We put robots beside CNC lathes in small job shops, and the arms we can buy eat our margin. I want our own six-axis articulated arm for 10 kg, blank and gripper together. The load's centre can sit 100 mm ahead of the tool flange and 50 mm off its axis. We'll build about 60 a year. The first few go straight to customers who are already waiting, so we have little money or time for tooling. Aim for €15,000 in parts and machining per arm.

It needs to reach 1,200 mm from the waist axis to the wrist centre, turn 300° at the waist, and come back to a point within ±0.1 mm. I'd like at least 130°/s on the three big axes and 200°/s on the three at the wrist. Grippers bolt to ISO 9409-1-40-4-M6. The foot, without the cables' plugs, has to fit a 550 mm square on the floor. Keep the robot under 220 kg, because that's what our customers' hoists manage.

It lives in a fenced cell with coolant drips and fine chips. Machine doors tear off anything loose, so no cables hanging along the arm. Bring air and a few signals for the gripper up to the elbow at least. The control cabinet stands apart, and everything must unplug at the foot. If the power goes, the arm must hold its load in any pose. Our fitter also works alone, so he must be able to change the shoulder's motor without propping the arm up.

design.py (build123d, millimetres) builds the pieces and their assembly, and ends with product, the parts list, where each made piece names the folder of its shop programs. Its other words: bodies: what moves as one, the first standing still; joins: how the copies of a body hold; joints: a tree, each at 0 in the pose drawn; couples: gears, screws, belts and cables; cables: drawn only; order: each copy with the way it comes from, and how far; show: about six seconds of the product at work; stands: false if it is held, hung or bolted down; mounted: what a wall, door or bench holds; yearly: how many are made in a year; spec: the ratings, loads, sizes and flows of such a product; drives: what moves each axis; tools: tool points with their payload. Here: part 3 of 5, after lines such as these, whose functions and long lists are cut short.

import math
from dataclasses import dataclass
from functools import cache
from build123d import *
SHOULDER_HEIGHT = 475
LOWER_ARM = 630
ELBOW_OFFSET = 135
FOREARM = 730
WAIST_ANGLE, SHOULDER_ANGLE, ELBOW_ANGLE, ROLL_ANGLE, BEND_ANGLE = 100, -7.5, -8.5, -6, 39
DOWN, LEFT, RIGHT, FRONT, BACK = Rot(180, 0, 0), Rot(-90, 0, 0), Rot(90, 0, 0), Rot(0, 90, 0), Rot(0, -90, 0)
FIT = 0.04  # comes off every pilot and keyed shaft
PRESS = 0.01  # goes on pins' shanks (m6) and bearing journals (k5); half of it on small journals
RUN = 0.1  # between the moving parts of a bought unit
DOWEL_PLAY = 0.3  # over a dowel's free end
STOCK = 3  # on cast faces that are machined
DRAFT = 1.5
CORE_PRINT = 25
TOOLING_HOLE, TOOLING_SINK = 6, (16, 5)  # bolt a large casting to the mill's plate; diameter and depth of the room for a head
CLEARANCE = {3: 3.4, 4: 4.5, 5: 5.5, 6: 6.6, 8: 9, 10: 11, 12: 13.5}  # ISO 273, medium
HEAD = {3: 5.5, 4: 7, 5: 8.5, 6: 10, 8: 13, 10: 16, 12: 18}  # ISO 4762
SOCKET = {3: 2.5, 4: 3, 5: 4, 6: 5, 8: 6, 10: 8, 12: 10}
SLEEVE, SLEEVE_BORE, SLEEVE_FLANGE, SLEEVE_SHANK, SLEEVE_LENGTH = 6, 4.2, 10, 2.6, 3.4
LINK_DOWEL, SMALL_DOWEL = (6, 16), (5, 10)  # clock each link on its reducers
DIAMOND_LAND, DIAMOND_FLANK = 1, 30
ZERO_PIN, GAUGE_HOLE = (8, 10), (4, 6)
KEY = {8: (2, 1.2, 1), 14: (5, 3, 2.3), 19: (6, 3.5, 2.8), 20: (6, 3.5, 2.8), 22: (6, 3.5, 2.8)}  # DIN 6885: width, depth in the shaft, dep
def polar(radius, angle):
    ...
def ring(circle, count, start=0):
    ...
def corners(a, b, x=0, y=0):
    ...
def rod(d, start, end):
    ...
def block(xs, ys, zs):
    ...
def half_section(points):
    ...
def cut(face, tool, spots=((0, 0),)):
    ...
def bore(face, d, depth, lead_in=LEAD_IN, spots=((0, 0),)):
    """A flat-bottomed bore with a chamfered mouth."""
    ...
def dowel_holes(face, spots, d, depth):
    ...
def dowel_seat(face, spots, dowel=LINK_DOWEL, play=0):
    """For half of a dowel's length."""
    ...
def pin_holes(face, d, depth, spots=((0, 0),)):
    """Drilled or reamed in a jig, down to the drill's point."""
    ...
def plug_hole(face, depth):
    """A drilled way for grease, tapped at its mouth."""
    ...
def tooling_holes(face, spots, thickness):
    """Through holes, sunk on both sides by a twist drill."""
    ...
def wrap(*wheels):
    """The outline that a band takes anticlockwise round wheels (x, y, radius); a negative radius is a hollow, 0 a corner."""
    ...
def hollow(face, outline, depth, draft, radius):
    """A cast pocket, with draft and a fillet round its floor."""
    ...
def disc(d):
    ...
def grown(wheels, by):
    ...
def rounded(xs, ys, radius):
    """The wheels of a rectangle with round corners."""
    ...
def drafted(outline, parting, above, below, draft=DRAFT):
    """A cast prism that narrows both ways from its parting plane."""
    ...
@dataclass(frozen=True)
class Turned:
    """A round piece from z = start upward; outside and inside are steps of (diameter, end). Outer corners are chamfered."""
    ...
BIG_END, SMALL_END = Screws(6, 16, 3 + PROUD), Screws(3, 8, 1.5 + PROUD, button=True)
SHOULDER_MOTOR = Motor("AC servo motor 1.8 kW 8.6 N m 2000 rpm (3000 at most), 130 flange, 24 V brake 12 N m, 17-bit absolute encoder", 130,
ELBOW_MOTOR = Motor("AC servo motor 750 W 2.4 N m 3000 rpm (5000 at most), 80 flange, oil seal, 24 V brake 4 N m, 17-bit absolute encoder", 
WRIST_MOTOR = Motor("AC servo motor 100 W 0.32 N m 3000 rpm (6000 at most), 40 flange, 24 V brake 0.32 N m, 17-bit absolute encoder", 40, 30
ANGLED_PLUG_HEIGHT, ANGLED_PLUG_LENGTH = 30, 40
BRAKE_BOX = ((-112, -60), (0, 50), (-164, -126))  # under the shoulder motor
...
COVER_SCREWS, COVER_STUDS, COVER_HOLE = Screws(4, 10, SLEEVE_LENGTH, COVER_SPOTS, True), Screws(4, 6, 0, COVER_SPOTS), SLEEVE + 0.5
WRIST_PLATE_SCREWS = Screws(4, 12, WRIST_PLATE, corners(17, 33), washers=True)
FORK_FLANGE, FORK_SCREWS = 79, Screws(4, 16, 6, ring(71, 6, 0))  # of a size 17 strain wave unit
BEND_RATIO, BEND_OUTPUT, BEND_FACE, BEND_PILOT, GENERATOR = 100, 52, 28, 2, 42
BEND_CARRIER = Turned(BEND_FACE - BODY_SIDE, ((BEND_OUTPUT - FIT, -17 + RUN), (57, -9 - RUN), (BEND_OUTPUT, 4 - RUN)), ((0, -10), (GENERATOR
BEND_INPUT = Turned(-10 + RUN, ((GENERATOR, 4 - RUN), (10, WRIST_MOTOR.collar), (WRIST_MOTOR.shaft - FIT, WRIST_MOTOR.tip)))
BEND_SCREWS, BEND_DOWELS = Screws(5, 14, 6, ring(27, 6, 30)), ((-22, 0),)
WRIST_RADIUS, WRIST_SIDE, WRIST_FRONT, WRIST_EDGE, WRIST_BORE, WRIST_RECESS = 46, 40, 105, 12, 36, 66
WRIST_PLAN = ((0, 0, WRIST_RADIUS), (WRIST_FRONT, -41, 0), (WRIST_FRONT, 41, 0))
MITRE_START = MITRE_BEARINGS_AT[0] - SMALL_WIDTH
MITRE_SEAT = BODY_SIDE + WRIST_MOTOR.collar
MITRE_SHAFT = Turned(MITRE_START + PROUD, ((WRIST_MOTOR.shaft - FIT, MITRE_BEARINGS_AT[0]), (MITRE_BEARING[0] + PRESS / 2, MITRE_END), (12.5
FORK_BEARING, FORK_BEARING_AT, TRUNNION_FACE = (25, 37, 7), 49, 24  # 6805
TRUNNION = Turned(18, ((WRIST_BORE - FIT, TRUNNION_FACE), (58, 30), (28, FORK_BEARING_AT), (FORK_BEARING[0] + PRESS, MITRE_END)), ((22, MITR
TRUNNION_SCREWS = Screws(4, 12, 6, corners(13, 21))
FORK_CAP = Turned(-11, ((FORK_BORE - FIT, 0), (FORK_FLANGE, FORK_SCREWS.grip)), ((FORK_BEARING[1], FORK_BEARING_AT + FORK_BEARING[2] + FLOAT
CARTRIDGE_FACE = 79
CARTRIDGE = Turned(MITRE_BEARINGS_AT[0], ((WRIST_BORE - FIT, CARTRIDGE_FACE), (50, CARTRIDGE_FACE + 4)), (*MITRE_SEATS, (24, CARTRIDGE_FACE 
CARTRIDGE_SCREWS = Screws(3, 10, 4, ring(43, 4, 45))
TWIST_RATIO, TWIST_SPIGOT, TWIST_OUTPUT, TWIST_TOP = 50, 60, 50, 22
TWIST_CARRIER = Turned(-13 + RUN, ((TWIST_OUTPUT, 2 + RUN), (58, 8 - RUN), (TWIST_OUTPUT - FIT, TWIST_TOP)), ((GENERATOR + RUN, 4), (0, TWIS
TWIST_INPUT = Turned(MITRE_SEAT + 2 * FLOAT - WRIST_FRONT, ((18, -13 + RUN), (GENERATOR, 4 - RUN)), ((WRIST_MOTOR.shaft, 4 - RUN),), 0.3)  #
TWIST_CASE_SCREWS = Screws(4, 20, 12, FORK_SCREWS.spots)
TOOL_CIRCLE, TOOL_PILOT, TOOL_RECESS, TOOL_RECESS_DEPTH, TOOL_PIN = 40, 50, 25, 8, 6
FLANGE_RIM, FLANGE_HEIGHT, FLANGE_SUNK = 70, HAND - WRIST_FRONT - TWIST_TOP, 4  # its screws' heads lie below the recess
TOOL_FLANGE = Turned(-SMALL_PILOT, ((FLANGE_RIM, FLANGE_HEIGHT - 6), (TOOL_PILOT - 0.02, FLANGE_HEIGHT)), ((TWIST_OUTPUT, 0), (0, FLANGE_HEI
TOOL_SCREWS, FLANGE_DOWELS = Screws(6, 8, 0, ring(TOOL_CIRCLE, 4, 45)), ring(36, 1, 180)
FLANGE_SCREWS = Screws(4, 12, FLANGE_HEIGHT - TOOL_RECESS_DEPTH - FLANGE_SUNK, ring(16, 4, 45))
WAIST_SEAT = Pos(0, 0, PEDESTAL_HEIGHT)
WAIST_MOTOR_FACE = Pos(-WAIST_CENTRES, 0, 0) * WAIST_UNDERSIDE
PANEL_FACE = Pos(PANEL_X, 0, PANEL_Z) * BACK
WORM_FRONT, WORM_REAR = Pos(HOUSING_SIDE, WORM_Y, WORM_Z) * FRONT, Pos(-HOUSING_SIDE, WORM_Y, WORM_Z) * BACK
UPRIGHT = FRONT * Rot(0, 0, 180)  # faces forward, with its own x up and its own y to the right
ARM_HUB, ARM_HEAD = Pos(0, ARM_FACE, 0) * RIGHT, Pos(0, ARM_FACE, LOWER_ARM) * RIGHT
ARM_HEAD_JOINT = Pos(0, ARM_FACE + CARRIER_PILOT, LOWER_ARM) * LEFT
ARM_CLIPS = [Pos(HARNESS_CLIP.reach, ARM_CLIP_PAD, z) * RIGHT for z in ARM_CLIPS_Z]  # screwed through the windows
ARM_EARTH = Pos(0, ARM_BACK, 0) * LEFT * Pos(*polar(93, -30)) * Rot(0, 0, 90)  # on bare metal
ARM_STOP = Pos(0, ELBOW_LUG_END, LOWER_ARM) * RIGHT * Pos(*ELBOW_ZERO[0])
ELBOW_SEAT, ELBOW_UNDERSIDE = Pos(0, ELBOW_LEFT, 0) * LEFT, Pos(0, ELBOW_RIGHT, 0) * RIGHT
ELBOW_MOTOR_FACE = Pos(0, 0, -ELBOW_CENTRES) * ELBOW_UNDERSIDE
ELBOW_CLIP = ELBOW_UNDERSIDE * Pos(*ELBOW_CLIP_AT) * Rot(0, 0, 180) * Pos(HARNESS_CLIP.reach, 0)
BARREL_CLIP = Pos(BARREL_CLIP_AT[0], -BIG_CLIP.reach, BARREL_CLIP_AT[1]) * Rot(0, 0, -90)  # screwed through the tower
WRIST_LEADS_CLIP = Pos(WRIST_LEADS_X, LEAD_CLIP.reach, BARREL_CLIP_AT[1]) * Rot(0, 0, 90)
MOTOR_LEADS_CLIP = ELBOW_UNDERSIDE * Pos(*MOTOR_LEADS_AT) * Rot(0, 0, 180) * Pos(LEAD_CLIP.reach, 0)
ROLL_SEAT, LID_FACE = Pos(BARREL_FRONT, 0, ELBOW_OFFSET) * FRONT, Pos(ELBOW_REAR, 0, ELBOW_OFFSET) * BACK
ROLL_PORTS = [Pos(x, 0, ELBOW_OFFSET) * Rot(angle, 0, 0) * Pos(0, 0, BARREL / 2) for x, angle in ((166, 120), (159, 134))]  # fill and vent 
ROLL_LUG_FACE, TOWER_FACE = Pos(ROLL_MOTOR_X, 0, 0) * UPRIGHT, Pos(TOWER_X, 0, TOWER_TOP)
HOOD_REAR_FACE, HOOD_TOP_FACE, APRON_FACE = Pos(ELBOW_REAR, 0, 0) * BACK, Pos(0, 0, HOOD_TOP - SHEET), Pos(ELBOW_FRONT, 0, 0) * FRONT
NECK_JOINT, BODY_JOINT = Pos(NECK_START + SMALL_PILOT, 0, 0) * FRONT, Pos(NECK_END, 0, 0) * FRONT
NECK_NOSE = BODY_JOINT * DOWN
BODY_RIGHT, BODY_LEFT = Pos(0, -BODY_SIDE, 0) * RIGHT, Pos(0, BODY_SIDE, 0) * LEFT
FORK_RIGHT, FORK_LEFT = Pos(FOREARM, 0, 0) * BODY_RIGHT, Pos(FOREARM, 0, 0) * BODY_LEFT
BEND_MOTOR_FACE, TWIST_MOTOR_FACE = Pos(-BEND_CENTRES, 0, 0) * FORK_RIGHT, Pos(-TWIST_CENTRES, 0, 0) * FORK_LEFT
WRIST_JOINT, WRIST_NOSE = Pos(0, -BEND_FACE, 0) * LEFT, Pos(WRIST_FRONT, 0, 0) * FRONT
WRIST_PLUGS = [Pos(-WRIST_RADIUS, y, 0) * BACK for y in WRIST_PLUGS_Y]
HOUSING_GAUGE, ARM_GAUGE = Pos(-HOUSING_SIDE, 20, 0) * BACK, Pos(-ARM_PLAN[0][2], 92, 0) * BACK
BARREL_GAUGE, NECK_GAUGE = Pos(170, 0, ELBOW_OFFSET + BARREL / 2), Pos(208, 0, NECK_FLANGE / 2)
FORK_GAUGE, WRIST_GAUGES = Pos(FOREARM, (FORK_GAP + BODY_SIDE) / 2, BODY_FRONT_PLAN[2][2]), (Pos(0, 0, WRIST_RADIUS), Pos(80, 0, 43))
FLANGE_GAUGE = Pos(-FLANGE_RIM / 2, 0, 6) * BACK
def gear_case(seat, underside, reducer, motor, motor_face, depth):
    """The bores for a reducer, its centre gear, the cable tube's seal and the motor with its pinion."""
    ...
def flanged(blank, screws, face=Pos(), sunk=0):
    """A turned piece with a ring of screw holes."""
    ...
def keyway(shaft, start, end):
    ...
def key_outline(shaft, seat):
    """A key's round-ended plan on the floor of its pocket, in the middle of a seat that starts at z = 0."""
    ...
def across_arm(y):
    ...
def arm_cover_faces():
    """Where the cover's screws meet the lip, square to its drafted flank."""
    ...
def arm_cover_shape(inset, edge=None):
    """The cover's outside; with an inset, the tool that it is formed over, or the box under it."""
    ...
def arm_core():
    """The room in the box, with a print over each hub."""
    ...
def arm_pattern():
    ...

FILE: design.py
def make_lower_arm():
    with BuildPart() as arm:
        add(arm_pattern())
        add(arm_core(), mode=Mode.SUBTRACT)
        for face, d in ((ARM_HUB, SHOULDER_REDUCER.flange), (ARM_HEAD, ELBOW_REDUCER.carrier + 20)):
            cut(face, rod(d, 0, 2 * STOCK))
        bore(ARM_HUB, SHOULDER_REDUCER.spigot, SHOULDER_REDUCER.spigot_length + 2, 1)
        SHOULDER_REDUCER.case_screws.tap(ARM_HUB)
        dowel_seat(ARM_HUB, SHOULDER_REDUCER.case_dowel)
        bore(ARM_HEAD, ELBOW_REDUCER.carrier, CARRIER_PILOT)
        bore(ARM_HEAD, TABLE_BORE, ARM_HEAD_FLOOR - ARM_FACE, 0)
        cut(ARM_HEAD_JOINT, rod(ARM_HEAD_POCKET, ELBOW_REDUCER.carrier_screws.grip, ARM_BACK - ARM_FACE - CARRIER_PILOT))
        ELBOW_REDUCER.carrier_screws.clear(ARM_HEAD_JOINT)
        dowel_seat(ARM_HEAD_JOINT * DOWN, ELBOW_REDUCER.carrier_dowel)
        pin_holes(ARM_STOP, *ZERO_PIN)
        pin_holes(ARM_GAUGE, *GAUGE_HOLE)
        EARTH_SCREW.tap(ARM_EARTH)
        for face in ARM_CLIPS:
            CLIP_SCREW.tap(face, 25)
        cut(across_arm(ARM_SKIN), rod(TOOLING_HOLE, -90, 0), ARM_TOOLING)
        for face in arm_cover_faces():
            ARM_COVER_SCREWS.tap(face, 20)
    return arm.part


def make_arm_cover():
    with BuildPart() as cover:
        add(arm_cover_shape(0))
        add(arm_cover_shape(ARM_COVER_WALL), mode=Mode.SUBTRACT)
        for face in arm_cover_faces():
            cut(face, rod(ARM_COVER_HOLE, -1, ARM_COVER_WALL + 1))
    return cover.part


# ================================================================ Elbow
@cache
def elbow_pattern():
    with BuildPart() as pattern:
        add(Pos(0, 0, ELBOW_OFFSET) * FRONT * rod(BARREL, ELBOW_REAR - 10, BARREL_FRONT + 10))
        add(Pos(TOWER_X, 0) * rod(TOWER, ELBOW_OFFSET, TOWER_TOP + 10))
        fillet(pattern.edges().filter_by(GeomType.BSPLINE), 5)
        with BuildPart(mode=Mode.INTERSECT):
            drafted(wrap(*rounded((ELBOW_REAR - STOCK - 1.5, BARREL_FRONT + STOCK + 1.5), (0, TOWER_TOP + STOCK + 1), 0)), RIGHT, BARREL, BARREL, 1.2)
        drafted(wrap(*ELBOW_PLAN), RIGHT, STOCK - ELBOW_RIGHT, ELBOW_LEFT + STOCK, 1.2)
        drafted(wrap(*ROLL_LUG), RIGHT, -ROLL_LUG_OUT, 0, 1.2)
        for x in HOOD_LEDGES:
            drafted(wrap(*rounded((x - 11, x + 11), (HOOD_TOP - 20, HOOD_TOP + STOCK - 1), 4)), across_arm(-50), -50 - ROLL_LUG_OUT, 0, 1.2)
        hollow(ELBOW_SEAT * Pos(0, 0, STOCK), disc(ELBOW_REDUCER.spigot - 2 * STOCK), ELBOW_LEFT + STOCK - 1, 2, 4)  # the elbow gear's case
    return pattern.part


@cache
def elbow_core():
    rear, front = ELBOW_REAR - STOCK - 2, BARREL_FRONT + STOCK + 2
    mouth, room = ROLL_SPIGOT / 2 - STOCK, BARREL_BORE / 2
    with BuildPart() as core:
        points = [(0, rear), (mouth + STOCK, rear), (mouth + STOCK, ELBOW_REAR + 16), (room, ELBOW_REAR + 28), (room, BARREL_FRONT - 36), (mouth, BARREL_FRONT - 24), (mouth, front), (0, front)]
        add(Pos(0, 0, ELBOW_OFFSET) * FRONT * Solid.revolve(half_section(points), 360, Axis.Z))
        cut(Pos(), block((rear, ELBOW_FRONT), (-BARREL, BARREL), (0, BARREL_FLOOR)))
        add(Pos(TOWER_X, 0) * rod(TOWER_BORE, ELBOW_OFFSET, TOWER_TOP + STOCK + 2))
    return core.part


def make_elbow_housing():
    with BuildPart() as housing:
        add(elbow_pattern())
        add(elbow_core(), mode=Mode.SUBTRACT)
        add(block((ELBOW_REAR, BARREL_FRONT), (-200, 200), (-200, TOWER_TOP)), mode=Mode.INTERSECT)
        for region, face in ELBOW_FACINGS:
            extrude(face * wrap(*region), 60, dir=Plane(face).z_dir, mode=Mode.SUBTRACT)
        gear_case(ELBOW_SEAT, ELBOW_UNDERSIDE, ELBOW_REDUCER, ELBOW_MOTOR, ELBOW_MOTOR_FACE, ELBOW_LEFT - ELBOW_FLOOR)
        ELBOW_MOTOR.screws.tap(ELBOW_MOTOR_FACE)
        for face in (ELBOW_CLIP, MOTOR_LEADS_CLIP):
            SPACER_STUD.tap(face)
        cut(ELBOW_UNDERSIDE, rod(NIPPLE_THREAD.d, ELBOW_RIGHT - ELBOW_FLOOR, 0), ELBOW_GREASE)
        dowel_holes(ELBOW_SEAT, [(x, -z) for x, z in ELBOW_STOPS], STOP_PIN, STOP_DEPTH)
        cut(ELBOW_UNDERSIDE, rod(ZERO_PIN[0], ELBOW_RIGHT - ELBOW_LEFT, 0), ELBOW_ZERO)
        pin_holes(BARREL_GAUGE, *GAUGE_HOLE)
        for face in (BARREL_CLIP, WRIST_LEADS_CLIP):
            cut(face, rod(CLIP_SEAT, 0, 2 * STOCK))
            SPACER_STUD.tap(face)
        tooling_holes(ELBOW_UNDERSIDE, ELBOW_TOOLING, ELBOW_LEFT - ELBOW_RIGHT)
        for window in (CABLE_WINDOW, BELT_WINDOW):
            extrude(across_arm(WINDOW_FLOOR) * wrap(*window), BARREL, dir=(0, -1, 0), mode=Mode.SUBTRACT)
        bore(ROLL_SEAT, ROLL_SPIGOT, 34, 1)
        for face in ROLL_PORTS:
            plug_hole(face, BARREL / 3)
        for screws, face in ((ROLL_CASE_SCREWS, ROLL_SEAT), (LID_SCREWS, LID_FACE), (ROLL_PLATE_SCREWS, ROLL_LUG_FACE), (BOARD_STUDS, TOWER_FACE), (HOOD_REAR_SCREWS, HOOD_REAR_FACE), (HOOD_TOP_SCREWS, HOOD_TOP_FACE), (APRON_SCREWS, APRON_FACE)):
            screws.tap(face)
    return housing.part


# The flats that are milled on the elbow housing: an outline, and the face that it lies in.
ELBOW_FACINGS = (
    (rounded((-130, 140), (-93, 160), 11), ELBOW_SEAT),
    (rounded((-130, 140), (-160, 66), 11), ELBOW_UNDERSIDE),
    (rounded((-66, 90), (-50, 70), 11), APRON_FACE),
    (rounded((55, 145), (69, 110), 11), ROLL_LUG_FACE),
    (rounded((-90, 80), (-105, -69), 11), HOOD_TOP_FACE),
)


def folded(start, heading, *moves):
    """The section of bent sheet, from a point on its outside. Moves are lengths and (angle,) bends to the left; the metal lies to the left."""
    outer, inner, at = [], [], Vector(start)
    for move in moves:
        left = Vector(polar(1, heading + 90))
        if isinstance(move, tuple):
            centre = at + left * (SHEET_BEND + SHEET)
            for side, radius in ((outer, SHEET_BEND + SHEET), (inner, SHEET_BEND)):
                side.append(Edge.make_three_point_arc(*(centre + polar(radius, heading - 90 + move[0] * k / 2) for k in range(3))))
            heading += move[0]
            at = centre + polar(SHEET_BEND + SHEET, heading - 90)
        else:
            end = at + polar(move, heading)
            outer.append(Edge.make_line(at, end))
            inner.append(Edge.make_line(at + left * SHEET, end + left * SHEET))
            at = end
    return Face(Wire([*outer, *inner, Edge.make_line(outer[0] @ 0, inner[0] @ 0), Edge.make_line(outer[-1] @ 1, inner[-1] @ 1)]))


OUTER_BEND = SHEET_BEND + SHEET
HOOD_REAR = ELBOW_REAR - SHEET
HOOD_LEG = HOOD_EDGE - HOOD_SIDE - OUTER_BEND
HOOD_LOWER_LEG = HOOD_LEG - HOOD_CHAMFER * math.sin(math.radians(45))


def make_elbow_hood():
    rear, nose, top, step = HOOD_REAR + OUTER_BEND, HOOD_NOSE - OUTER_BEND, HOOD_TOP - OUTER_BEND, HOOD_STEP - HOOD_RELIEF
    legs, inside = (HOOD_SIDE + OUTER_BEND, HOOD_EDGE), SHEET + CORNER_GAP
    with BuildPart() as hood:
        with BuildSketch(Plane(across_arm(HOOD_SIDE))):
            with BuildLine():
                Polyline((rear, HOOD_BOTTOM), (HOOD_KNEE, HOOD_BOTTOM), (HOOD_KNEE, step), (HOOD_KNEE - HOOD_RELIEF, step), (HOOD_KNEE - HOOD_RELIEF, HOOD_STEP), (nose, HOOD_STEP), (nose, top), (rear, top), close=True)
            make_face()
        extrude(amount=-SHEET)
        extrude(Pos(0, 0, HOOD_BOTTOM) * folded((HOOD_KNEE, HOOD_SIDE), 0, (45,), HOOD_CHAMFER, (45,), HOOD_LOWER_LEG), step - HOOD_BOTTOM, dir=(0, 0, 1))
        extrude(Pos(0, 0, HOOD_STEP) * folded((nose, HOOD_SIDE), 0, (90,), HOOD_LEG), top - 1 - HOOD_STEP, dir=(0, 0, 1))
        extrude(Pos(0, 0, HOOD_BOTTOM) * folded((HOOD_REAR, HOOD_EDGE), -90, HOOD_LEG, (90,)), top - 1 - HOOD_BOTTOM, dir=(0, 0, 1))
        extrude(Pos(rear + 1, 0, 0) * Plane.YZ.location * folded((HOOD_EDGE, HOOD_TOP), 180, HOOD_LEG, (90,)), nose - rear - 2, dir=(1, 0, 0))
        add(block((HOOD_REAR + inside, HOOD_NOSE - inside), legs, (HOOD_TOP - SHEET, HOOD_TOP)))  # the flanges close up at the corners
        for x in (HOOD_REAR, HOOD_NOSE - SHEET):
            add(block((x, x + SHEET), legs, (top - 2, HOOD_TOP - SHEET)))
        add(block((HOOD_REAR, ELBOW_REAR), (HOOD_EDGE, HOOD_TAIL), (HOOD_BOTTOM, step)))
        add(block((HOOD_NOSE - SHEET, HOOD_NOSE), (HOOD_EDGE, HOOD_TONGUE), (HOOD_STEP, HOOD_TONGUE_TOP)))  # the nose runs on round the barrel
        cut(Pos(HOOD_NOSE, 0, ELBOW_OFFSET) * FRONT, rod(HOOD_ARCH, -SHEET, 0))
        HOOD_REAR_SCREWS.clear(HOOD_REAR_FACE)
        HOOD_TOP_SCREWS.clear(HOOD_TOP_FACE)
    return hood.part


def make_elbow_apron():
    (right, left), (bottom, top), leg = APRON_Y, APRON_Z, APRON_RETURN - OUTER_BEND
    front = ELBOW_FRONT + SHEET
    with BuildPart() as apron:
        extrude(Pos(0, 0, bottom) * folded((front - APRON_RETURN, right), 0, leg, (90,), left - right - OUTER_BEND - SHEET_BEND), top - bottom, dir=(0, 0, 1))
        extrude(Pos(0, 0, bottom) * folded((ELBOW_FRONT + OUTER_BEND, left + SHEET), 180, (90,)), top - bottom, dir=(0, 0, 1))
        with BuildSketch(Plane(across_arm(left))):
            with BuildLine():
                Polyline((ELBOW_FRONT + OUTER_BEND, bottom), (APRON_WING[0][0], bottom), *APRON_WING, (ELBOW_FRONT + OUTER_BEND, top), close=True)
            make_face()
        extrude(amount=-SHEET)
        cut(Pos(), block((0, front), (right, right + OUTER_BEND + SHEET), (bottom, APRON_NOTCH)))
        cut(across_arm(left), rod(APRON_HOLE, -SHEET, 0), APRON_HOLES)
        APRON_SCREWS.clear(APRON_FACE)
    return apron.part


GUARD_FOLD, GUARD_FLOOR = GUARD_SPAN[0] + OUTER_BEND, LONG_SPACER - 1 - SHEET_BEND


def make_belt_guard():
    near, far = GUARD_REACH
    with BuildPart() as guard:
        with BuildSketch():
            add(wrap(*rounded((GUARD_FOLD, GUARD_SPAN[1]), GUARD_REACH, 0)))
            with Locations((ELBOW_OFFSET, 0)):
                Circle(BARREL / 2 + GUARD_GAP, mode=Mode.SUBTRACT)
        extrude(amount=SHEET)
        extrude(across_arm(near) * folded((GUARD_FOLD, SHEET), 180, (90,), GUARD_FLOOR), far - near, dir=(0, 1, 0))
        GUARD_SCREWS.clear(Pos())
    return guard.part


def make_shoulder_guard():
    """A folded box over the belt, whose walls end 2 from the plate, the housing and the worm's cap."""
    ((bottom, top), (near, far)), floor = SHOULDER_GUARD_SPAN, 2 - GUARD_SPACER
    height, width, leg = top - bottom - 2 * OUTER_BEND, far - near - 2 * OUTER_BEND, -floor - SHEET_BEND
    housing = HOUSING_SIDE + 2 - BRACKET_FRONT - SHOULDER_PLATE - GUARD_SPACER
    with BuildPart() as guard:
        extrude(across_arm(near + OUTER_BEND) * folded((top, floor), 90, leg, (90,), height, (90,), leg), width, dir=(0, 1, 0))
        extrude(Pos(bottom + OUTER_BEND, 0, 0) * Plane.YZ.location * folded((far, floor), 90, leg, (90,), width, (90,), leg), height, dir=(1, 0, 0))
        cut(Pos(), rod(2 * SHEET, -SHEET_BEND, SHEET), corners(height / 2, width / 2, (bottom + top) / 2, (near + far) / 2))  # relieves the bends where they meet
        cut(Pos(), block((bottom - 1, top + 1), (near - 1, 4 - HOUSING_RIGHT), (floor - 1, housing)))
        cut(Pos(WORM_Z, -WORM_Y), rod(WORM_CAP.outside[-1][0] + 8, floor - 1, housing + WORM_CAP.end))
        SHOULDER_GUARD_SCREWS.clear(Pos())
    return guard.part


def make_elbow_lid():
    with BuildPart() as lid:
        with BuildSketch():
            Circle(BARREL / 2)
        extrude(amount=LID_SHEET)
        LID_SCREWS.clear(Pos())
        TOOL_OUTLETS.tap(DOWN, LID_SHEET)
    return lid.part


def make_junction_board():
    with BuildPart() as board:
        with BuildSketch():
            Circle(BOARD / 2)
            with Locations(*BOARD_SPOTS):
                Circle(BOARD_HOLE / 2, mode=Mode.SUBTRACT)
        extrude(amount=BOARD_THICKNESS)
    return board.part

def make_board_cap():
    return flanged(BOARD_CAP, CAP_SCREWS, Pos(0, 0, CAP_ROOM))


# ================================================================ Forearm
def neck_section(x, half_width, half_height, fullness, lean):
    """A superellipse across x, whose halves lean in from the parting at z = 0."""
    edges = []
    for side in (1, -1):
        points = []
        for angle in range(0, 181, 15):
            c, s = polar(1, angle)
            reach = (abs(c) ** fullness + abs(s) ** fullness) ** (-1 / fullness)
            points.append(Vector(x, (half_width - lean * half_height * reach * s) * reach * c, side * half_height * reach * s))
        edges.append(Edge.make_spline(points, [Vector(0, -lean, side), Vector(0, -lean, -side)]))
    return Wire(edges)


@cache
def neck_pattern():
    with BuildPart() as pattern:
        add(Solid.make_loft([neck_section(*row, math.tan(math.radians(DRAFT))) for row in NECK_ROWS]))
        revolve(FRONT * Turned(NECK_START - 3 * STOCK, ((NECK_FLANGE, NECK_FLANGE_END),), edge=3).section(), Axis.X)
        with BuildPart(mode=Mode.INTERSECT):
            drafted(wrap(*rounded((NECK_START - STOCK - 0.5, NECK_END + SMALL_PILOT + STOCK + 0.5), (-100, 100), 0)), Pos(), 100, 100, 1.2)
    return pattern.part


@cache
def neck_core():
    wall, end = NECK_ROOM[-1][0], NECK_END + CORE_PRINT
    with BuildPart() as core:
        revolve(FRONT * half_section([(0, NECK_ROOM[0][0]), *((d / 2, x) for x, d in NECK_ROOM), (NECK_WAY / 2, wall), (NECK_WAY / 2, end), (0, end)]), Axis.X)
        fillet(core.faces().filter_by_position(Axis.X, wall - 0.1, wall + 0.1).filter_by(Axis.X)[0].outer_wire().edges(), 3)
    return core.part


def make_forearm_neck():
    with BuildPart() as neck:
        add(neck_pattern())
        add(neck_core(), mode=Mode.SUBTRACT)
        add(block((NECK_START, NECK_END + SMALL_PILOT), (-100, 100), (-100, 100)), mode=Mode.INTERSECT)
        cut(BODY_JOINT, rod(200, 0, 10) - rod(NECK_PILOT - FIT, 0, 10))
        bore(Pos(NECK_START, 0, 0) * BACK, ROLL_OUTPUT, SMALL_PILOT)
        NECK_SCREWS.clear(NECK_JOINT)
        BODY_SCREWS.tap(BODY_JOINT, NECK_NOSE_WALL)
        cut(FRONT, rod(ACCESS, NECK_ACCESS_AT - ACCESS / 3, NECK_END), NECK_SCREWS.spots)
        dowel_seat(BODY_JOINT, BODY_DOWELS, SMALL_DOWEL, DOWEL_PLAY)
        dowel_seat(NECK_JOINT * DOWN, [(x, -y) for x, y in NECK_DOWELS], SMALL_DOWEL)
        pin_holes(NECK_GAUGE, *GAUGE_HOLE)
        for k in range(len(NECK_SCREWS.spots)):
            turn = Rot(360 * k / len(NECK_SCREWS.spots), 0, 0)
            extrude(turn * Pos(0, 0, NECK_POCKET[2]) * wrap(*NECK_POCKET_PLAN), 30, dir=Plane(turn).z_dir, mode=Mode.SUBTRACT)
    return neck.part


NECK_POCKET_PLAN = ((NECK_FLANGE_END + 3.5, NECK_POCKET[0] / 2 - 3.5, 3.5), (NECK_FLANGE_END + 3.5, 3.5 - NECK_POCKET[0] / 2, 3.5), (NECK_ACCESS_AT - 7, 0, 7))


def body_outline(rear, inset):
    return wrap((rear, inset - BODY_HEEL, 0), *((x, z, r - inset) for x, z, r in BODY_FRONT_PLAN), (rear, BODY_HEEL - inset, 0))


def fork_outline(wall, reach=85):
    """The gap between the fork's arms, seen from the side."""
    ridge = FORK_ROOT - wall / math.cos(math.radians(FORK_ROOT_SLOPE))
    foot = ridge - reach * math.tan(math.radians(FORK_ROOT_SLOPE))
    return wrap((FOREARM + reach, reach, 0), (foot, reach, 0), (ridge - 20 / math.cos(math.radians(FORK_ROOT_SLOPE)), 0, -20), (foot, -reach, 0), (FOREARM + reach, -reach, 0))


@cache
def body_pattern():
    with BuildPart() as pattern:
        drafted(body_outline(NECK_END - STOCK - 1, 0), RIGHT, BODY_SIDE + STOCK, BODY_SIDE + STOCK, 1.2)
    return pattern.part


@cache
def body_core():
    with BuildPart() as core:  # the motors' room and its two windows
        extrude(RIGHT * body_outline(NECK_END + BODY_REAR_WALL, BODY_WALL + 1), BODY_SIDE - BODY_RIM, dir=(0, 1, 0), both=True)
        extrude(RIGHT * fork_outline(BODY_WALL), BODY_SIDE, dir=(0, 1, 0), both=True, mode=Mode.SUBTRACT)
        fillet(core.edges().filter_by(lambda edge: edge.center().X > NECK_END + BODY_REAR_WALL + 1 and abs(edge.center().Z) > 40 and abs(edge.center().Y) > 40), 4)
        split(bisect_by=Plane.YZ.offset(FORK_ACCESS_AT), keep=Keep.BOTTOM)
        drafted(grown(BODY_WINDOW, 1.5), RIGHT, BODY_SIDE + CORE_PRINT, BODY_SIDE + CORE_PRINT)
    return core.part


@cache
def fork_core():
    with BuildPart() as core:
        drafted(fork_outline(0), RIGHT, FORK_GAP, FORK_GAP)
        fillet(core.faces().filter_by(Axis.Y).edges(), 2.5)
    return core.part


def make_forearm_body():
    with BuildPart() as body:
        add(body_pattern())
        add([body_core(), fork_core()], mode=Mode.SUBTRACT)
        add(block((NECK_END, 2 * FOREARM), (-BODY_SIDE, BODY_SIDE), (-100, 100)), mode=Mode.INTERSECT)
        bore(NECK_NOSE, NECK_PILOT, BODY_REAR_WALL)
        BODY_SCREWS.clear(BODY_JOINT)
        cut(BODY_JOINT, rod(BODY_SPOTFACE, BODY_SCREWS.grip, BODY_REAR_WALL))
        cut(FRONT, rod(ACCESS, FORK_ACCESS_AT, FORK_ROOT), BODY_SCREWS.spots)
        dowel_seat(NECK_NOSE, [(x, -y) for x, y in BODY_DOWELS], SMALL_DOWEL)
        pin_holes(FORK_GAUGE, *GAUGE_HOLE)
        for side, fork, motor in ((BODY_RIGHT, FORK_RIGHT, BEND_MOTOR_FACE), (BODY_LEFT, FORK_LEFT, TWIST_MOTOR_FACE)):
            bore(fork, FORK_BORE, BODY_SIDE)
            FORK_SCREWS.tap(fork, BODY_SIDE - FORK_GAP)
            WRIST_PLATE_SCREWS.tap(motor, BODY_RIM)
            COVER_STUDS.tap(side, BODY_RIM)
    return body.part


def forearm_cover_shape(inset):
    with BuildPart() as shape:
        drafted(grown(COVER_PLAN, -inset / math.cos(math.radians(COVER_DRAFT))), Pos(0, 0, COVER_SEAM), COVER_SPACER + COVER_WALL - COVER_SEAM - inset, 0, COVER_DRAFT)
        fillet(shape.faces().sort_by(Axis.Z)[-1].edges(), COVER_EDGE - inset)
    return shape.part


def make_forearm_cover():
    with BuildPart() as cover:
        add(forearm_cover_shape(0))
        add(forearm_cover_shape(COVER_WALL), mode=Mode.SUBTRACT)
        cut(Pos(0, 0, COVER_SPACER), rod(COVER_HOLE, -1, COVER_WALL), COVER_SPOTS)
    return cover.part


def make_fork_cap():
    return flanged(FORK_CAP, FORK_SCREWS)


# ================================================================ Wrist
def make_wrist_housing():
    right, left = Pos(0, -WRIST_SIDE, 0) * RIGHT, Pos(0, WRIST_SIDE, 0) * LEFT
    with BuildPart() as housing:
        extrude(RIGHT * wrap(*WRIST_PLAN), WRIST_SIDE, dir=(0, 1, 0), both=True)
        fillet(housing.faces().filter_by(Axis.Y).edges().filter_by_position(Axis.X, -WRIST_RADIUS - 1, WRIST_FRONT - 1), WRIST_EDGE)
        bore(right, WRIST_RECESS, WRIST_SIDE - BEND_FACE - BEND_PILOT)
        bore(WRIST_JOINT * Pos(0, 0, -BEND_PILOT) * DOWN, BEND_OUTPUT, BEND_PILOT)
        bore(left, WRIST_RECESS, WRIST_SIDE - TRUNNION_FACE)
        bore(LEFT * Pos(0, 0, TRUNNION_FACE), WRIST_BORE, TRUNNION_FACE + BEND_FACE - BEND_SCREWS.grip, CORD_SEAT)
        bore(WRIST_NOSE, TWIST_SPIGOT, WRIST_FRONT - CARTRIDGE_FACE)
        bore(FRONT * Pos(0, 0, CARTRIDGE_FACE), WRIST_BORE, CARTRIDGE_FACE)
        BEND_SCREWS.clear(WRIST_JOINT)
        TRUNNION_SCREWS.tap(LEFT * Pos(0, 0, TRUNNION_FACE))
        CARTRIDGE_SCREWS.tap(FRONT * Pos(0, 0, CARTRIDGE_FACE))
        TWIST_CASE_SCREWS.tap(WRIST_NOSE)
        dowel_seat(WRIST_JOINT * DOWN, BEND_DOWELS, SMALL_DOWEL)
        for face in WRIST_PLUGS:
            plug_hole(face, WRIST_RADIUS)
        for face in WRIST_GAUGES:
            pin_holes(face, *GAUGE_HOLE)
    return housing.part


def make_trunnion():
    return flanged(TRUNNION, TRUNNION_SCREWS, Pos(0, 0, TRUNNION_FACE))


def make_cartridge():
    return flanged(CARTRIDGE, CARTRIDGE_SCREWS, Pos(0, 0, CARTRIDGE_FACE))


MITRE_KEYS = (Pos(0, 0, MITRE_SHAFT.start - 0.5), Pos(0, 0, MITRE_SEAT))
MITRE_ENDS = (Pos(0, 0, MITRE_SHAFT.start) * DOWN, Pos(0, 0, MITRE_SHAFT.end))


def make_mitre_shaft():
    with BuildPart() as shaft:
        revolve(MITRE_SHAFT.section(), Axis.Z)
        for seat, end in zip(MITRE_KEYS, MITRE_ENDS):
            extrude(seat * key_outline(WRIST_MOTOR.shaft, WRIST_MOTOR.seat), 5, dir=(1, 0, 0), mode=Mode.SUBTRACT)
            SMALL_END.tap(end)
    return shaft.part


def make_tool_flange():
    face = Pos(0, 0, FLANGE_HEIGHT)
    with BuildPart() as flange:
        add(flanged(TOOL_FLANGE, FLANGE_SCREWS, sunk=FLANGE_SUNK))
        TOOL_SCREWS.tap(face)
        dowel_holes(face, ring(TOOL_CIRCLE, 1, 0), TOOL_PIN, TOOL_PIN + 1)
        dowel_seat(DOWN, FLANGE_DOWELS, SMALL_DOWEL)
        pin_holes(FLANGE_GAUGE, *GAUGE_HOLE)
    return flange.part


# ================================================================ Bought parts
@cache
def make_screw(d, length, button):
    head, height = (1.9 * d, 0.55 * d) if button else (HEAD[d], d)
    crown = [(head / 2, 0.15 * height), (0.4 * head, 0.7 * height), (0.22 * head, height)] if button else [(head / 2, 0.9 * height), (0.45 * head, height)]
    with BuildPart() as screw:
        revolve(half_section([(0, -length), (0.4 * d, -length), (d / 2, 0.1 * d - length), (d / 2, 0), (head / 2, 0), *crown, (0, height)]), Axis.Z)
        with BuildSketch(Plane.XY.offset(height)):
            RegularPolygon(SOCKET[d] * (0.4 if button else 0.5), 6, major_radius=False)
        extrude(amount=-0.55 * height, mode=Mode.SUBTRACT)
    return screw.part


@cache
def turned(blank):
    with BuildPart() as piece:
        revolve(blank.section(), Axis.Z)
    return piece.part


def cord_groove(face, circle):
    width, depth = CORD_GROOVE
    cut(face, rod(circle + width, -depth, 0) - rod(circle - width, -depth, 0))


def make_o_ring(circle):
    with BuildPart() as cord:
        Torus(circle / 2, CORD / 2)
    return cord.part


def motor_section(motor):
    """Square, with its corners hollowed for the screws."""
    half, notch = motor.frame / 2, motor.screws.spots[0][0] - HEAD[motor.screws.d] / 2 - 1
    hollow, edge = HEAD[motor.screws.d] / 2, motor.frame / 40
    quarter = ((half - edge, notch - edge, edge), (notch + hollow, notch + hollow, -hollow), (notch - edge, half - edge, edge))
    return wrap(*((*Vector(x, y).rotate(Axis.Z, 90 * k), r)[:2] + (r,) for k in range(4) for x, y, r in quarter))


def motor_plug(motor, encoder):
    (x, _, z), half = motor.outlet(encoder), motor.plug_size / 2
    add(block((0.3 * motor.frame, x + half), (-half, half), (z - half, z + half)))


@cache
def make_stator(motor):
    plate = motor.screws.grip
    with BuildPart() as stator:
        with BuildSketch():
            RectangleRounded(motor.frame, motor.frame, motor.frame / 16)
        extrude(amount=-plate)
        extrude(Pos(0, 0, -plate) * motor_section(motor), motor.lengths[0] - plate, dir=(0, 0, -1))
        if motor is not SHOULDER_MOTOR:
            revolve(Turned(-1, ((motor.pilot - FIT, motor.pilot_height),)).section(), Axis.Z)
            motor_plug(motor, False)
        cut(Pos(), rod(motor.shaft * 9 // 8 + 1 + RUN, -plate - 2, motor.pilot_height))
        cut(Pos(), rod(motor.frame / 2 + RUN, -motor.lengths[0], -plate - 2))
        motor.screws.clear(DOWN)
        if motor.seal:
            cord_groove(Pos(), motor.pilot + 5)
            bore(Pos(0, 0, motor.pilot_height), *motor.seal[1:], 0)
    return stator.part


@cache
def make_rotor(motor):
    """Magnets and shaft, with the key that comes with it."""
    journal, (stator, brake, _) = motor.shaft * 9 // 8 + 1, motor.lengths
    with BuildPart() as rotor:
        steps = ((journal, RUN - stator), (motor.frame / 2, -motor.screws.grip - 2 - RUN), (journal, motor.collar), (motor.shaft - FIT, motor.tip))
        revolve(Turned(-stator - brake - 8, steps, edge=0.3).section(), Axis.Z)
        add(Pos(0, 0, motor.collar) * make_key(motor.shaft, motor.seat))
        motor.end_screw.tap(Pos(0, 0, motor.tip))
    return rotor.part


@cache
def make_brake(motor):
    with BuildPart() as brake:
        extrude(Pos(0, 0, -motor.lengths[0]) * motor_section(motor), motor.lengths[1], dir=(0, 0, -1))
        chamfer(brake.faces().filter_by(Axis.Z).edges(), motor.frame / 100)
        if motor is SHOULDER_MOTOR:
            extrude(Pos(0, 0, BRAKE_BOX[2][0]) * wrap(*rounded(*BRAKE_BOX[:2], 5)), BRAKE_BOX[2][1] - BRAKE_BOX[2][0], dir=(0, 0, 1))
        cut(Pos(), rod(motor.shaft * 9 // 8 + 1 + RUN, -sum(motor.lengths), 0))
    return brake.part


@cache
def make_encoder(motor):
    front = -motor.lengths[0] - motor.lengths[1]
    with BuildPart() as encoder:
        with BuildSketch(Plane.XY.offset(front)):
            RegularPolygon(0.43 * motor.frame, 8, major_radius=False, rotation=22.5)
        extrude(amount=-motor.lengths[2])
        chamfer(encoder.faces().sort_by(Axis.Z)[0].edges(), motor.frame / 20)
        if motor is not SHOULDER_MOTOR:
            motor_plug(motor, True)
        cut(Pos(), rod(motor.shaft * 9 // 8 + 1 + RUN, front - 9, front))
    return encoder.part


def make_motor_shield():
    """The shoulder motor's bright bearing shield, which is its pilot."""
    motor = SHOULDER_MOTOR
    return turned(Turned(0, ((motor.pilot - FIT, motor.pilot_height),), ((motor.shaft * 9 // 8 + 1 + RUN, 2), (52, 4), (88, motor.pilot_height))))


def make_worm_brake():
    """Magnet, springs and armature in their case."""
    with BuildPart() as brake:
        revolve(WORM_BRAKE.section(), Axis.Z)
        WORM_BRAKE_SCREWS.clear(Pos())
    return brake.part


def make_worm_brake_disc():
    with BuildPart() as disc:
        revolve(WORM_BRAKE_DISC.section(), Axis.Z)
        keyway(WORM_TAIL, WORM_BRAKE_DISC.start, WORM_BRAKE_DISC.end)
    return disc.part


def make_angled_plug(d):
    """A round plug on its socket, with the lead leaving toward -z."""
    with BuildPart() as plug:
        revolve(FRONT * Turned(0, ((d + 2, 3), (d - 4, 6), (d + 3, 15), (d - 2, ANGLED_PLUG_HEIGHT + d / 2))).section(), Axis.X)
        add(Pos(ANGLED_PLUG_HEIGHT + 2, 0) * turned(Turned(-ANGLED_PLUG_LENGTH, ((d - 10, 8 - ANGLED_PLUG_LENGTH), (d - 4, 20 - ANGLED_PLUG_LENGTH), (d - 8, 0)))))
    return plug.part


@cache
def make_key(shaft, seat):
    width = KEY[shaft][0]
    with BuildPart() as key:
        extrude(key_outline(shaft, seat), width, dir=(1, 0, 0))
    return key.part


def case_cord(reducer):
    return 84 if reducer.through else reducer.spigot + 5


def make_cycloid_case(reducer):
    flange, bore_size, rear = reducer.case_screws.grip, reducer.carrier + RUN, -reducer.spigot_length
    outside = ((reducer.spigot - FIT, 0), (reducer.flange, flange), (reducer.spigot, reducer.body_top))
    inside = ((TUBE, rear + CASE_COVER),) * reducer.through + ((bore_size, 2), (bore_size + 10, flange - 2), (bore_size, reducer.body_top))
    with BuildPart() as case:
        revolve(Turned(rear, outside, inside, 1).section(), Axis.Z)
        reducer.case_screws.clear(Pos())
        dowel_seat(DOWN, reducer.case_dowel, play=DOWEL_PLAY)
        if reducer.through:
            TUBE_SCREWS.tap(reducer.tube_face, CASE_COVER)
            cord_groove(reducer.tube_face, TUBE_CORD)
            with BuildSketch(Plane.XY.offset(rear)):  # windows for the carrier's screws
                with PolarLocations(Vector(reducer.carrier_screws.spots[0]).length, 8, 22.5):
                    SlotOverall(36, 20, 90)
            extrude(amount=CASE_COVER, mode=Mode.SUBTRACT)
        else:
            cord_groove(DOWN, case_cord(reducer))
    return case.part


def make_cycloid_carrier(reducer):
    outside = ((reducer.carrier - FIT, 2 + RUN), (reducer.carrier + 10, reducer.case_screws.grip - 2 - RUN), (reducer.carrier - FIT, reducer.top))
    inside = ((INPUT + RUN, 0), (INPUT + 12 + RUN, 14), *(((INPUT + RUN, reducer.top),) if reducer.through else ((INPUT + RUN, reducer.top - 12), (TUBE, reducer.top))))
    with BuildPart() as carrier:
        revolve(Turned(reducer.back, outside, inside).section(), Axis.Z)
        dowel_seat(Pos(0, 0, reducer.top), reducer.carrier_dowel, play=DOWEL_PLAY)
        if reducer.through:
            reducer.carrier_screws.clear(Pos(0, 0, reducer.top) * DOWN, reducer.spigot_length)
            cord_groove(Pos(0, 0, reducer.top), case_cord(reducer))
        else:
            TUBE_SCREWS.tap(reducer.tube_face)
            cord_groove(reducer.tube_face, TUBE_CORD)
            reducer.carrier_screws.tap(Pos(0, 0, reducer.top))
    return carrier.part


def make_cycloid_input(reducer):
    start, end = (reducer.back, reducer.input_end) if reducer.through else (reducer.input_end, reducer.top - 12 - RUN)
    with BuildPart() as shaft:
        revolve(Turned(start, ((INPUT - FIT, RUN), (INPUT + 12, 14 - RUN), (INPUT - FIT, end)), ((INPUT_BORE, end),)).section(), Axis.Z)
        reducer.input_screws.tap(reducer.input_face)
        if reducer.through:  # a seal on the cable tube, packed with grease, keeps the worm's oil out of the arm
            bore(Pos(0, 0, start) * DOWN, *TUBE_SEAL[1:])
    return shaft.part


def with_threads(blank, *patterns):
    with BuildPart() as piece:
        revolve(blank.section(), Axis.Z)
        for screws, face in patterns:
            screws.tap(face)
    return piece.part


ROLL_OUTPUT_THREADS = ((NECK_SCREWS, Pos(0, 0, ROLL_TOP)), (ROLL_TUBE_SCREWS, Pos(0, 0, ROLL_TOP)))
ROLL_INPUT_THREADS = ((ROLL_PULLEY_SCREWS, Pos(0, 0, ROLL_INPUT_END) * DOWN),)
BEND_OUTPUT_THREADS = ((BEND_SCREWS, Pos(0, 0, BEND_CARRIER.start) * DOWN),)
BEND_INPUT_THREADS = ((SMALL_END, Pos(0, 0, BEND_INPUT.end)),)
TWIST_OUTPUT_THREADS = ((FLANGE_SCREWS, Pos(0, 0, TWIST_TOP)),)


def make_roll_case():
    with BuildPart() as case:
        add(flanged(ROLL_CASE, ROLL_CASE_SCREWS, sunk=ROLL_CASE.end - ROLL_CASE_SCREWS.grip))
        for face in ROLL_PORTS:
            cut(ROLL_SEAT.inverse() * face, rod(3, -BARREL / 4, 0))
    return case.part


def make_roll_output():
    with BuildPart() as output:
        add(with_threads(ROLL_CARRIER, *ROLL_OUTPUT_THREADS))
        dowel_seat(Pos(0, 0, ROLL_TOP), NECK_DOWELS, SMALL_DOWEL, DOWEL_PLAY)
    return output.part


def make_bend_output():
    with BuildPart() as output:
        add(with_threads(BEND_CARRIER, *BEND_OUTPUT_THREADS))
        dowel_seat(Pos(0, 0, BEND_CARRIER.start) * DOWN, BEND_DOWELS, SMALL_DOWEL, DOWEL_PLAY)
    return output.part


def make_bend_input():
    with BuildPart() as shaft:
        add(with_threads(BEND_INPUT, *BEND_INPUT_THREADS))
        add(Pos(0, 0, WRIST_MOTOR.collar) * make_key(WRIST_MOTOR.shaft, WRIST_MOTOR.seat))
    return shaft.part


def make_twist_input():
    with BuildPart() as generator:
        revolve(TWIST_INPUT.section(), Axis.Z)
        keyway(WRIST_MOTOR.shaft, TWIST_INPUT.start, TWIST_INPUT.end)
    return generator.part


def make_twist_output():
    with BuildPart() as output:
        add(with_threads(TWIST_CARRIER, *TWIST_OUTPUT_THREADS))
        dowel_seat(Pos(0, 0, TWIST_TOP), FLANGE_DOWELS, SMALL_DOWEL, DOWEL_PLAY)
    return output.part


def make_mitre_gear():
    """Straight teeth, with the cone point at the origin."""
    cone, radius, module = MITRE.radius * math.sqrt(2), MITRE.radius, MITRE.module
    base, pressure = cone * math.cos(math.radians(20)), math.radians(20)
    flank = []
    for height in (-1.25, -0.6, -0.1, 0.45, 1):
        roll = math.acos(min(base / (cone + height * module), 1))
        half = (math.pi * module / 4 - MITRE.backlash / 2) / cone + math.tan(pressure) - pressure - math.tan(roll) + roll
        flank.append((math.tan(math.pi / 4 + math.atan(height * module / cone)), math.degrees(half * cone / radius)))
    tooth = [(slope, -half) for slope, half in flank] + flank[::-1]
    back, toe = MITRE_START + MITRE.width, 2 * radius - MITRE_FACE * math.sqrt(2)
    blank = [(0, MITRE_START), (toe - MITRE_START, MITRE_START), (toe - 9, 9), (radius + 2, radius - 2), (radius - 2, radius + 2), (MITRE_HUB / 2, radius + 2), (MITRE_HUB / 2, back), (0, back)]
    with BuildPart() as gear:
        add(Solid.make_loft([Wire.make_polygon([(*polar(z * slope, 360 * k / MITRE.teeth + half), z) for k in range(MITRE.teeth) for slope, half in tooth]) for z in (8, back + 1)], True))
        revolve(half_section(blank), Axis.Z, mode=Mode.INTERSECT)
        cut(Pos(), rod(WRIST_MOTOR.shaft, 0, back))
        keyway(WRIST_MOTOR.shaft, 0, back)
    return gear.part


def make_belt(driver, driven, centres):
    width, back = BELT[driver.pitch]
    wheels = ((0, 0, driver.tip / 2), (centres, 0, driven.tip / 2))
    with BuildPart() as belt:
        extrude(Pos(0, 0, driver.flange + 0.5) * (grown(wheels, back) - wrap(*wheels)), width, dir=(0, 0, 1))
    return belt.part


def make_bearing_ring(size, outer):
    d, outside, width = size
    parting = d + 0.32 * (outside - d)
    return turned(Turned(0, ((outside if outer else parting, width),), ((parting + 0.6 if outer else d, width),), 0.3))


def make_worm_bearing_ring(outer):
    d, outside, width = WORM_BEARING
    with BuildPart() as race:
        add(make_bearing_ring(WORM_BEARING, outer))
        with Locations((0, 0, width / 2)):
            Torus((d + outside) / 4, WORM_BALL / 2 + (0 if outer else FIT), mode=Mode.ADD if outer else Mode.SUBTRACT)
    return race.part


def make_lip_seal(size):
    shaft, outside, width = size
    wall, lip, heel = min(1.5, (outside - shaft) / 8), shaft / 2 - 0.2, shaft / 2 + 0.5
    with BuildPart() as seal:
        revolve(half_section([(outside / 2, 0), (outside / 2, width), (heel, width), (heel, 0.5 * width), (lip, 0.3 * width), (heel + 0.3, 0.1 * width), (heel + wall, 0.1 * width), (heel + wall, width - wall), (outside / 2 - wall, width - wall), (outside / 2 - wall, 0)]), Axis.Z)
    return seal.part


def make_dowel(d, length):
    return turned(Turned(0, ((d, length),), edge=d / 10))


def make_diamond_pin(d, length):
    """A round shank (m6) below z = 0, and above it a head that is relieved toward +x and -x."""
    head, half = d - FIT, DIAMOND_LAND / 2
    land = math.sqrt((head / 2) ** 2 - half ** 2)
    ridge = half + land * math.tan(math.radians(DIAMOND_FLANK))
    with BuildPart() as pin:
        revolve(Turned(-length / 2, ((d + PRESS, 0), (head, length / 2)), edge=d / 10).section(), Axis.Z)
        with BuildSketch():
            for side in (1, -1):
                Polygon(*((side * x, side * y) for x, y in ((d, d), (half, d), (half, land), (ridge, 0), (half, -land), (half, -d), (d, -d))), align=None)
        extrude(amount=length / 2, mode=Mode.SUBTRACT)
    return pin.part


def make_stop_pad():
    return turned(Turned(-BUFFER_STUD.length, ((BUFFER_STUD.d, 0), PAD), edge=1))


def make_stop_buffer():
    return turned(Turned(0, ((BUFFER, STOP_HEIGHT - 1),), ((STOP_PIN - 0.4, STOP_HEIGHT - 1),)))


def hexagon(across_flats, start, end):
    with BuildSketch(Plane.XY.offset(start)) as sketch:
        RegularPolygon(across_flats / 2, 6, major_radius=False)
    extrude(sketch.sketch, end - start, dir=(0, 0, 1))


def make_grease_fitting(nipple):
    with BuildPart() as fitting:
        hexagon(7 if nipple else 10, 0, 4)
        add(rod(NIPPLE_THREAD.d, -NIPPLE_THREAD.length, 0))
        if nipple:
            revolve(half_section([(0, 4), (2.4, 4), (2.4, 6), (3.25, 7.5), (1.5, 10), (0, 10)]), Axis.Z)
    return fitting.part


def make_fill_plug():
    with BuildPart() as plug:
        add(rod(NIPPLE_THREAD.d, -NIPPLE_THREAD.length, 0))
        with BuildSketch():
            RegularPolygon(1.5, 6, major_radius=False)
        extrude(amount=-3, mode=Mode.SUBTRACT)
    return plug.part


def make_oil_plug():
    with BuildPart() as plug:
        revolve(Turned(-OIL_PLUG_LENGTH, ((OIL_PLUG, 0), (OIL_PLUG_HEAD, 3))).section(), Axis.Z)
        with BuildSketch(Plane.XY.offset(3)):
            RegularPolygon(2.5, 6, major_radius=False)
        extrude(amount=-5, mode=Mode.SUBTRACT)
    return plug.part


def make_oil_breather():
    with BuildPart() as breather:
        revolve(Turned(-OIL_PLUG_LENGTH, ((OIL_PLUG, 7), (12, 13)), ((4, 7), (0, 13))).section(), Axis.Z)
        hexagon(OIL_PLUG_HEAD, 0, 5)
    return breather.part


def make_hole_plug():
    return turned(Turned(0, ((ACCESS + 0.3, ACCESS_PLUG),), ((0, 2), (ACCESS - 4, ACCESS_PLUG))))


def make_cover_sleeve():
    return turned(Turned(0, ((SLEEVE, SLEEVE_SHANK), (SLEEVE_FLANGE, SLEEVE_LENGTH)), ((SLEEVE_BORE, SLEEVE_LENGTH),), 0.1))


def make_coupling():
    """A round plug in its socket."""
    d, length = COUPLING
    return turned(Turned(-length / 2, ((d - 4, 6 - length / 2), (d, length / 2 - 6), (d - 4, length / 2))))


def make_grease_bend():
    """A swivel push-in bend, whose line leaves toward -x."""
    height, reach = GREASE_BEND
    with BuildPart() as bend:
        add(make_grease_fitting(False))
        add(rod(9, 0, height + 5))
        add(Pos(0, 0, height) * BACK * rod(8.5, 0, reach))
    return bend.part


def make_bulkhead():
    with BuildPart() as bulkhead:
        hexagon(13, 0, 5)
        add(rod(BULKHEADS.d, -BULKHEADS.length, BULKHEAD_LENGTH))
        cut(Pos(), rod(NIPPLE_THREAD.d, -BULKHEADS.length, NIPPLE_THREAD.depth - BULKHEADS.length))
    return bulkhead.part


def make_clip(size):
    """A P-clip: its screw at the origin, its loop along y on the -x side."""
    loop, half = Pos(-size.reach, 0, size.height) * RIGHT, CLIP_WIDTH / 2
    with BuildPart() as clip:
        extrude(wrap((-size.reach, -half, 0), (1.5, 2.5 - half, 2.5), (1.5, half - 2.5, 2.5), (-size.reach, half, 0)), CLIP_SCREW.grip, dir=(0, 0, 1))
        add(Pos(0, 0, 0.1) * loop * rod(2 * size.height - 0.2, -half, half))
        cut(loop, rod(size.d, -half, half))
        CLIP_SCREW.clear(Pos())
    return clip.part


def make_tie(low, high, room):
    """Through two rungs of a ladder, and round the cables that lie on it."""
    (width, thickness), back, front = TIE, LADDER_FOOT[1] - SHEET, LADDER_FOOT[1] + room
    low, high = low + thickness / 2, high - thickness / 2
    wheels = ((back + 0.4, low + 0.4, 0.4), (front - 3, low + 3, 3), (front - 3, high - 3, 3), (back + 0.4, high - 0.4, 0.4))
    with BuildPart() as tie:
        extrude(Plane.YZ.location * (grown(wheels, thickness) - wrap(*wheels)), width / 2, dir=(1, 0, 0), both=True)
    return tie.part


def make_grommet():
    with BuildPart() as grommet:
        add(FRONT * turned(Turned(0, ((NECK_PILOT + 0.4, GROMMET),), edge=1)))
        for y, z, d in GROMMET_HOLES:
            cut(Pos(0, y, z) * FRONT, rod(d, 0, GROMMET))
    return grommet.part


def make_spacer(d, across_flats, length):
    with BuildPart() as spacer:
        hexagon(across_flats, 0, length)
        add(rod(d, -6, 0))
        cut(Pos(), rod(d, max(length - 8, 1), length))
    return spacer.part

def make_socket():
    (length, width, height), (long, short) = SOCKET_SIZE, SOCKET_CUTOUT
    with BuildPart() as socket:
        extrude(wrap(*rounded((-length / 2, length / 2), (-width / 2, width / 2), 4)), SOCKET_SCREWS.grip, dir=(0, 0, 1))
        extrude(wrap(*rounded((-36.5, 36.5), (-width / 2, width / 2), 4)), height, dir=(0, 0, 1))
        extrude(wrap(*rounded((0.5 - long / 2, long / 2 - 0.5), (0.5 - short / 2, short / 2 - 0.5), 3)), SOCKET_DEPTH, dir=(0, 0, -1))
        cut(Pos(), block((-long / 2, long / 2), (-short / 2, short / 2), (height - 10, height)))
        cut(Pos(), rod(3.5, height - 18, height), [(x, y) for x in range(-25, 26, 10) for y in (-9, -3, 3, 9)])
        SOCKET_SCREWS.clear(Pos())
    return socket.part


SOCKET_DEPTH = 16


def make_ring_terminal():
    with BuildPart() as terminal:
        extrude(wrap((0, 0, 5), (0, 16, 2.5)), EARTH_LUG, dir=(0, 0, 1))
        add(Pos(0, 0, 3) * LEFT * rod(5, 9, 18))
        cut(Pos(), rod(CLEARANCE[EARTH_SCREW.d], 0, EARTH_LUG))
    return terminal.part


def make_board_plug(size):
    with BuildPart() as plug:
        Box(*size, PLUG_HEIGHT, align=(Align.CENTER, Align.CENTER, Align.MAX))
        chamfer(plug.faces().sort_by(Axis.Z)[0].edges(), 0.5)
    return plug.part


CELL_AXIS = Pos(0, 0, CELL[0] / 2 + 1.5) * FRONT


def make_cell_holder():
    with BuildPart() as holder:
        Box(*CELL_HOLDER, align=(Align.CENTER, Align.CENTER, Align.MIN))
        cut(CELL_AXIS, rod(CELL[0], -CELL[1] / 2, CELL[1] / 2))
        cut(Pos(), block((-CELL[1] / 2, CELL[1] / 2), (0.3 - CELL[0] / 2, CELL[0] / 2 - 0.3), (CELL[0] / 2, CELL_HOLDER[2])))
    return holder.part


def make_cell():
    return turned(Turned(0, ((CELL[0], CELL[1] - 1), (5, CELL[1]))))


def boot_frame(along):
    bent = min(along, BOOT_BEND * math.radians(BOOT_DROOP))
    return Pos(0, -BOOT_BEND, BOOT_NUT) * Rot(math.degrees(bent / BOOT_BEND), 0, 0) * Pos(0, BOOT_BEND, along - bent)


def make_boot():
    """A cable gland with a long bend protector, which droops."""
    with BuildPart() as boot:
        hexagon(30, 0, BOOT_NUT)
        add(rod(BOOT_THREAD, -BRACKET_WALL, 0))
        add(Solid.make_loft([boot_frame(along) * Wire.make_circle(d / 2) for along, d in BOOT_SHAPE]))
        cut(Pos(), rod(BOOT_BORE, -BRACKET_WALL, BOOT_NUT))
        revolve(boot_frame(0) * Face(Wire.make_circle(BOOT_BORE / 2)), Axis((0, -BOOT_BEND, BOOT_NUT), (1, 0, 0)), BOOT_DROOP, mode=Mode.SUBTRACT)
        cut(boot_frame(BOOT_BEND * math.radians(BOOT_DROOP)), rod(BOOT_BORE, 0, BOOT_SHAPE[-1][0]))
    return boot.part


# ================================================================ Where the links and their parts stand
BASE = Rot(0, 0, -WAIST_ANGLE)
TURRET = Pos(0, 0, SHOULDER_HEIGHT)
ARM = TURRET * Rot(0, SHOULDER_ANGLE, 0)
ELBOW = ARM * Pos(0, 0, LOWER_ARM) * Rot(0, ELBOW_ANGLE, 0)
FORE = ELBOW * Pos(0, 0, ELBOW_OFFSET) * Rot(ROLL_ANGLE, 0, 0)
WRIST = FORE * Pos(FOREARM, 0, 0) * Rot(0, BEND_ANGLE, 0)


def up(z):
    return Pos(0, 0, z)


def spin(angle):
    return Rot(0, 0, angle)


# Turning parts are clocked so that a tooth meets a gap.
waist_case, waist_carrier = BASE * WAIST_SEAT, WAIST_SEAT
waist_input = waist_case * spin(90)
waist_gear = waist_input * WAIST_REDUCER.input_face
waist_rotor = BASE * WAIST_MOTOR_FACE * DOWN
waist_motor = waist_rotor * spin(180)
panel = BASE * PANEL_FACE
sockets = [panel * Pos(0, side, PANEL_SHEET) for side in (SOCKET_SIDE, -SOCKET_SIDE)]
boards = [panel * up(-BOARD_SPACER - BOARD_THICKNESS) * spin(90), ELBOW * TOWER_FACE * up(STAND_OFF)]
worm = TURRET * Pos(0, WORM_Y, WORM_Z) * UPRIGHT
worm_caps = [TURRET * WORM_FRONT * spin(180), TURRET * WORM_REAR]  # each with its weep slot downward
worm_shim = worm_caps[1] * up(WORM_CAP.start - WORM_SHIM[2])
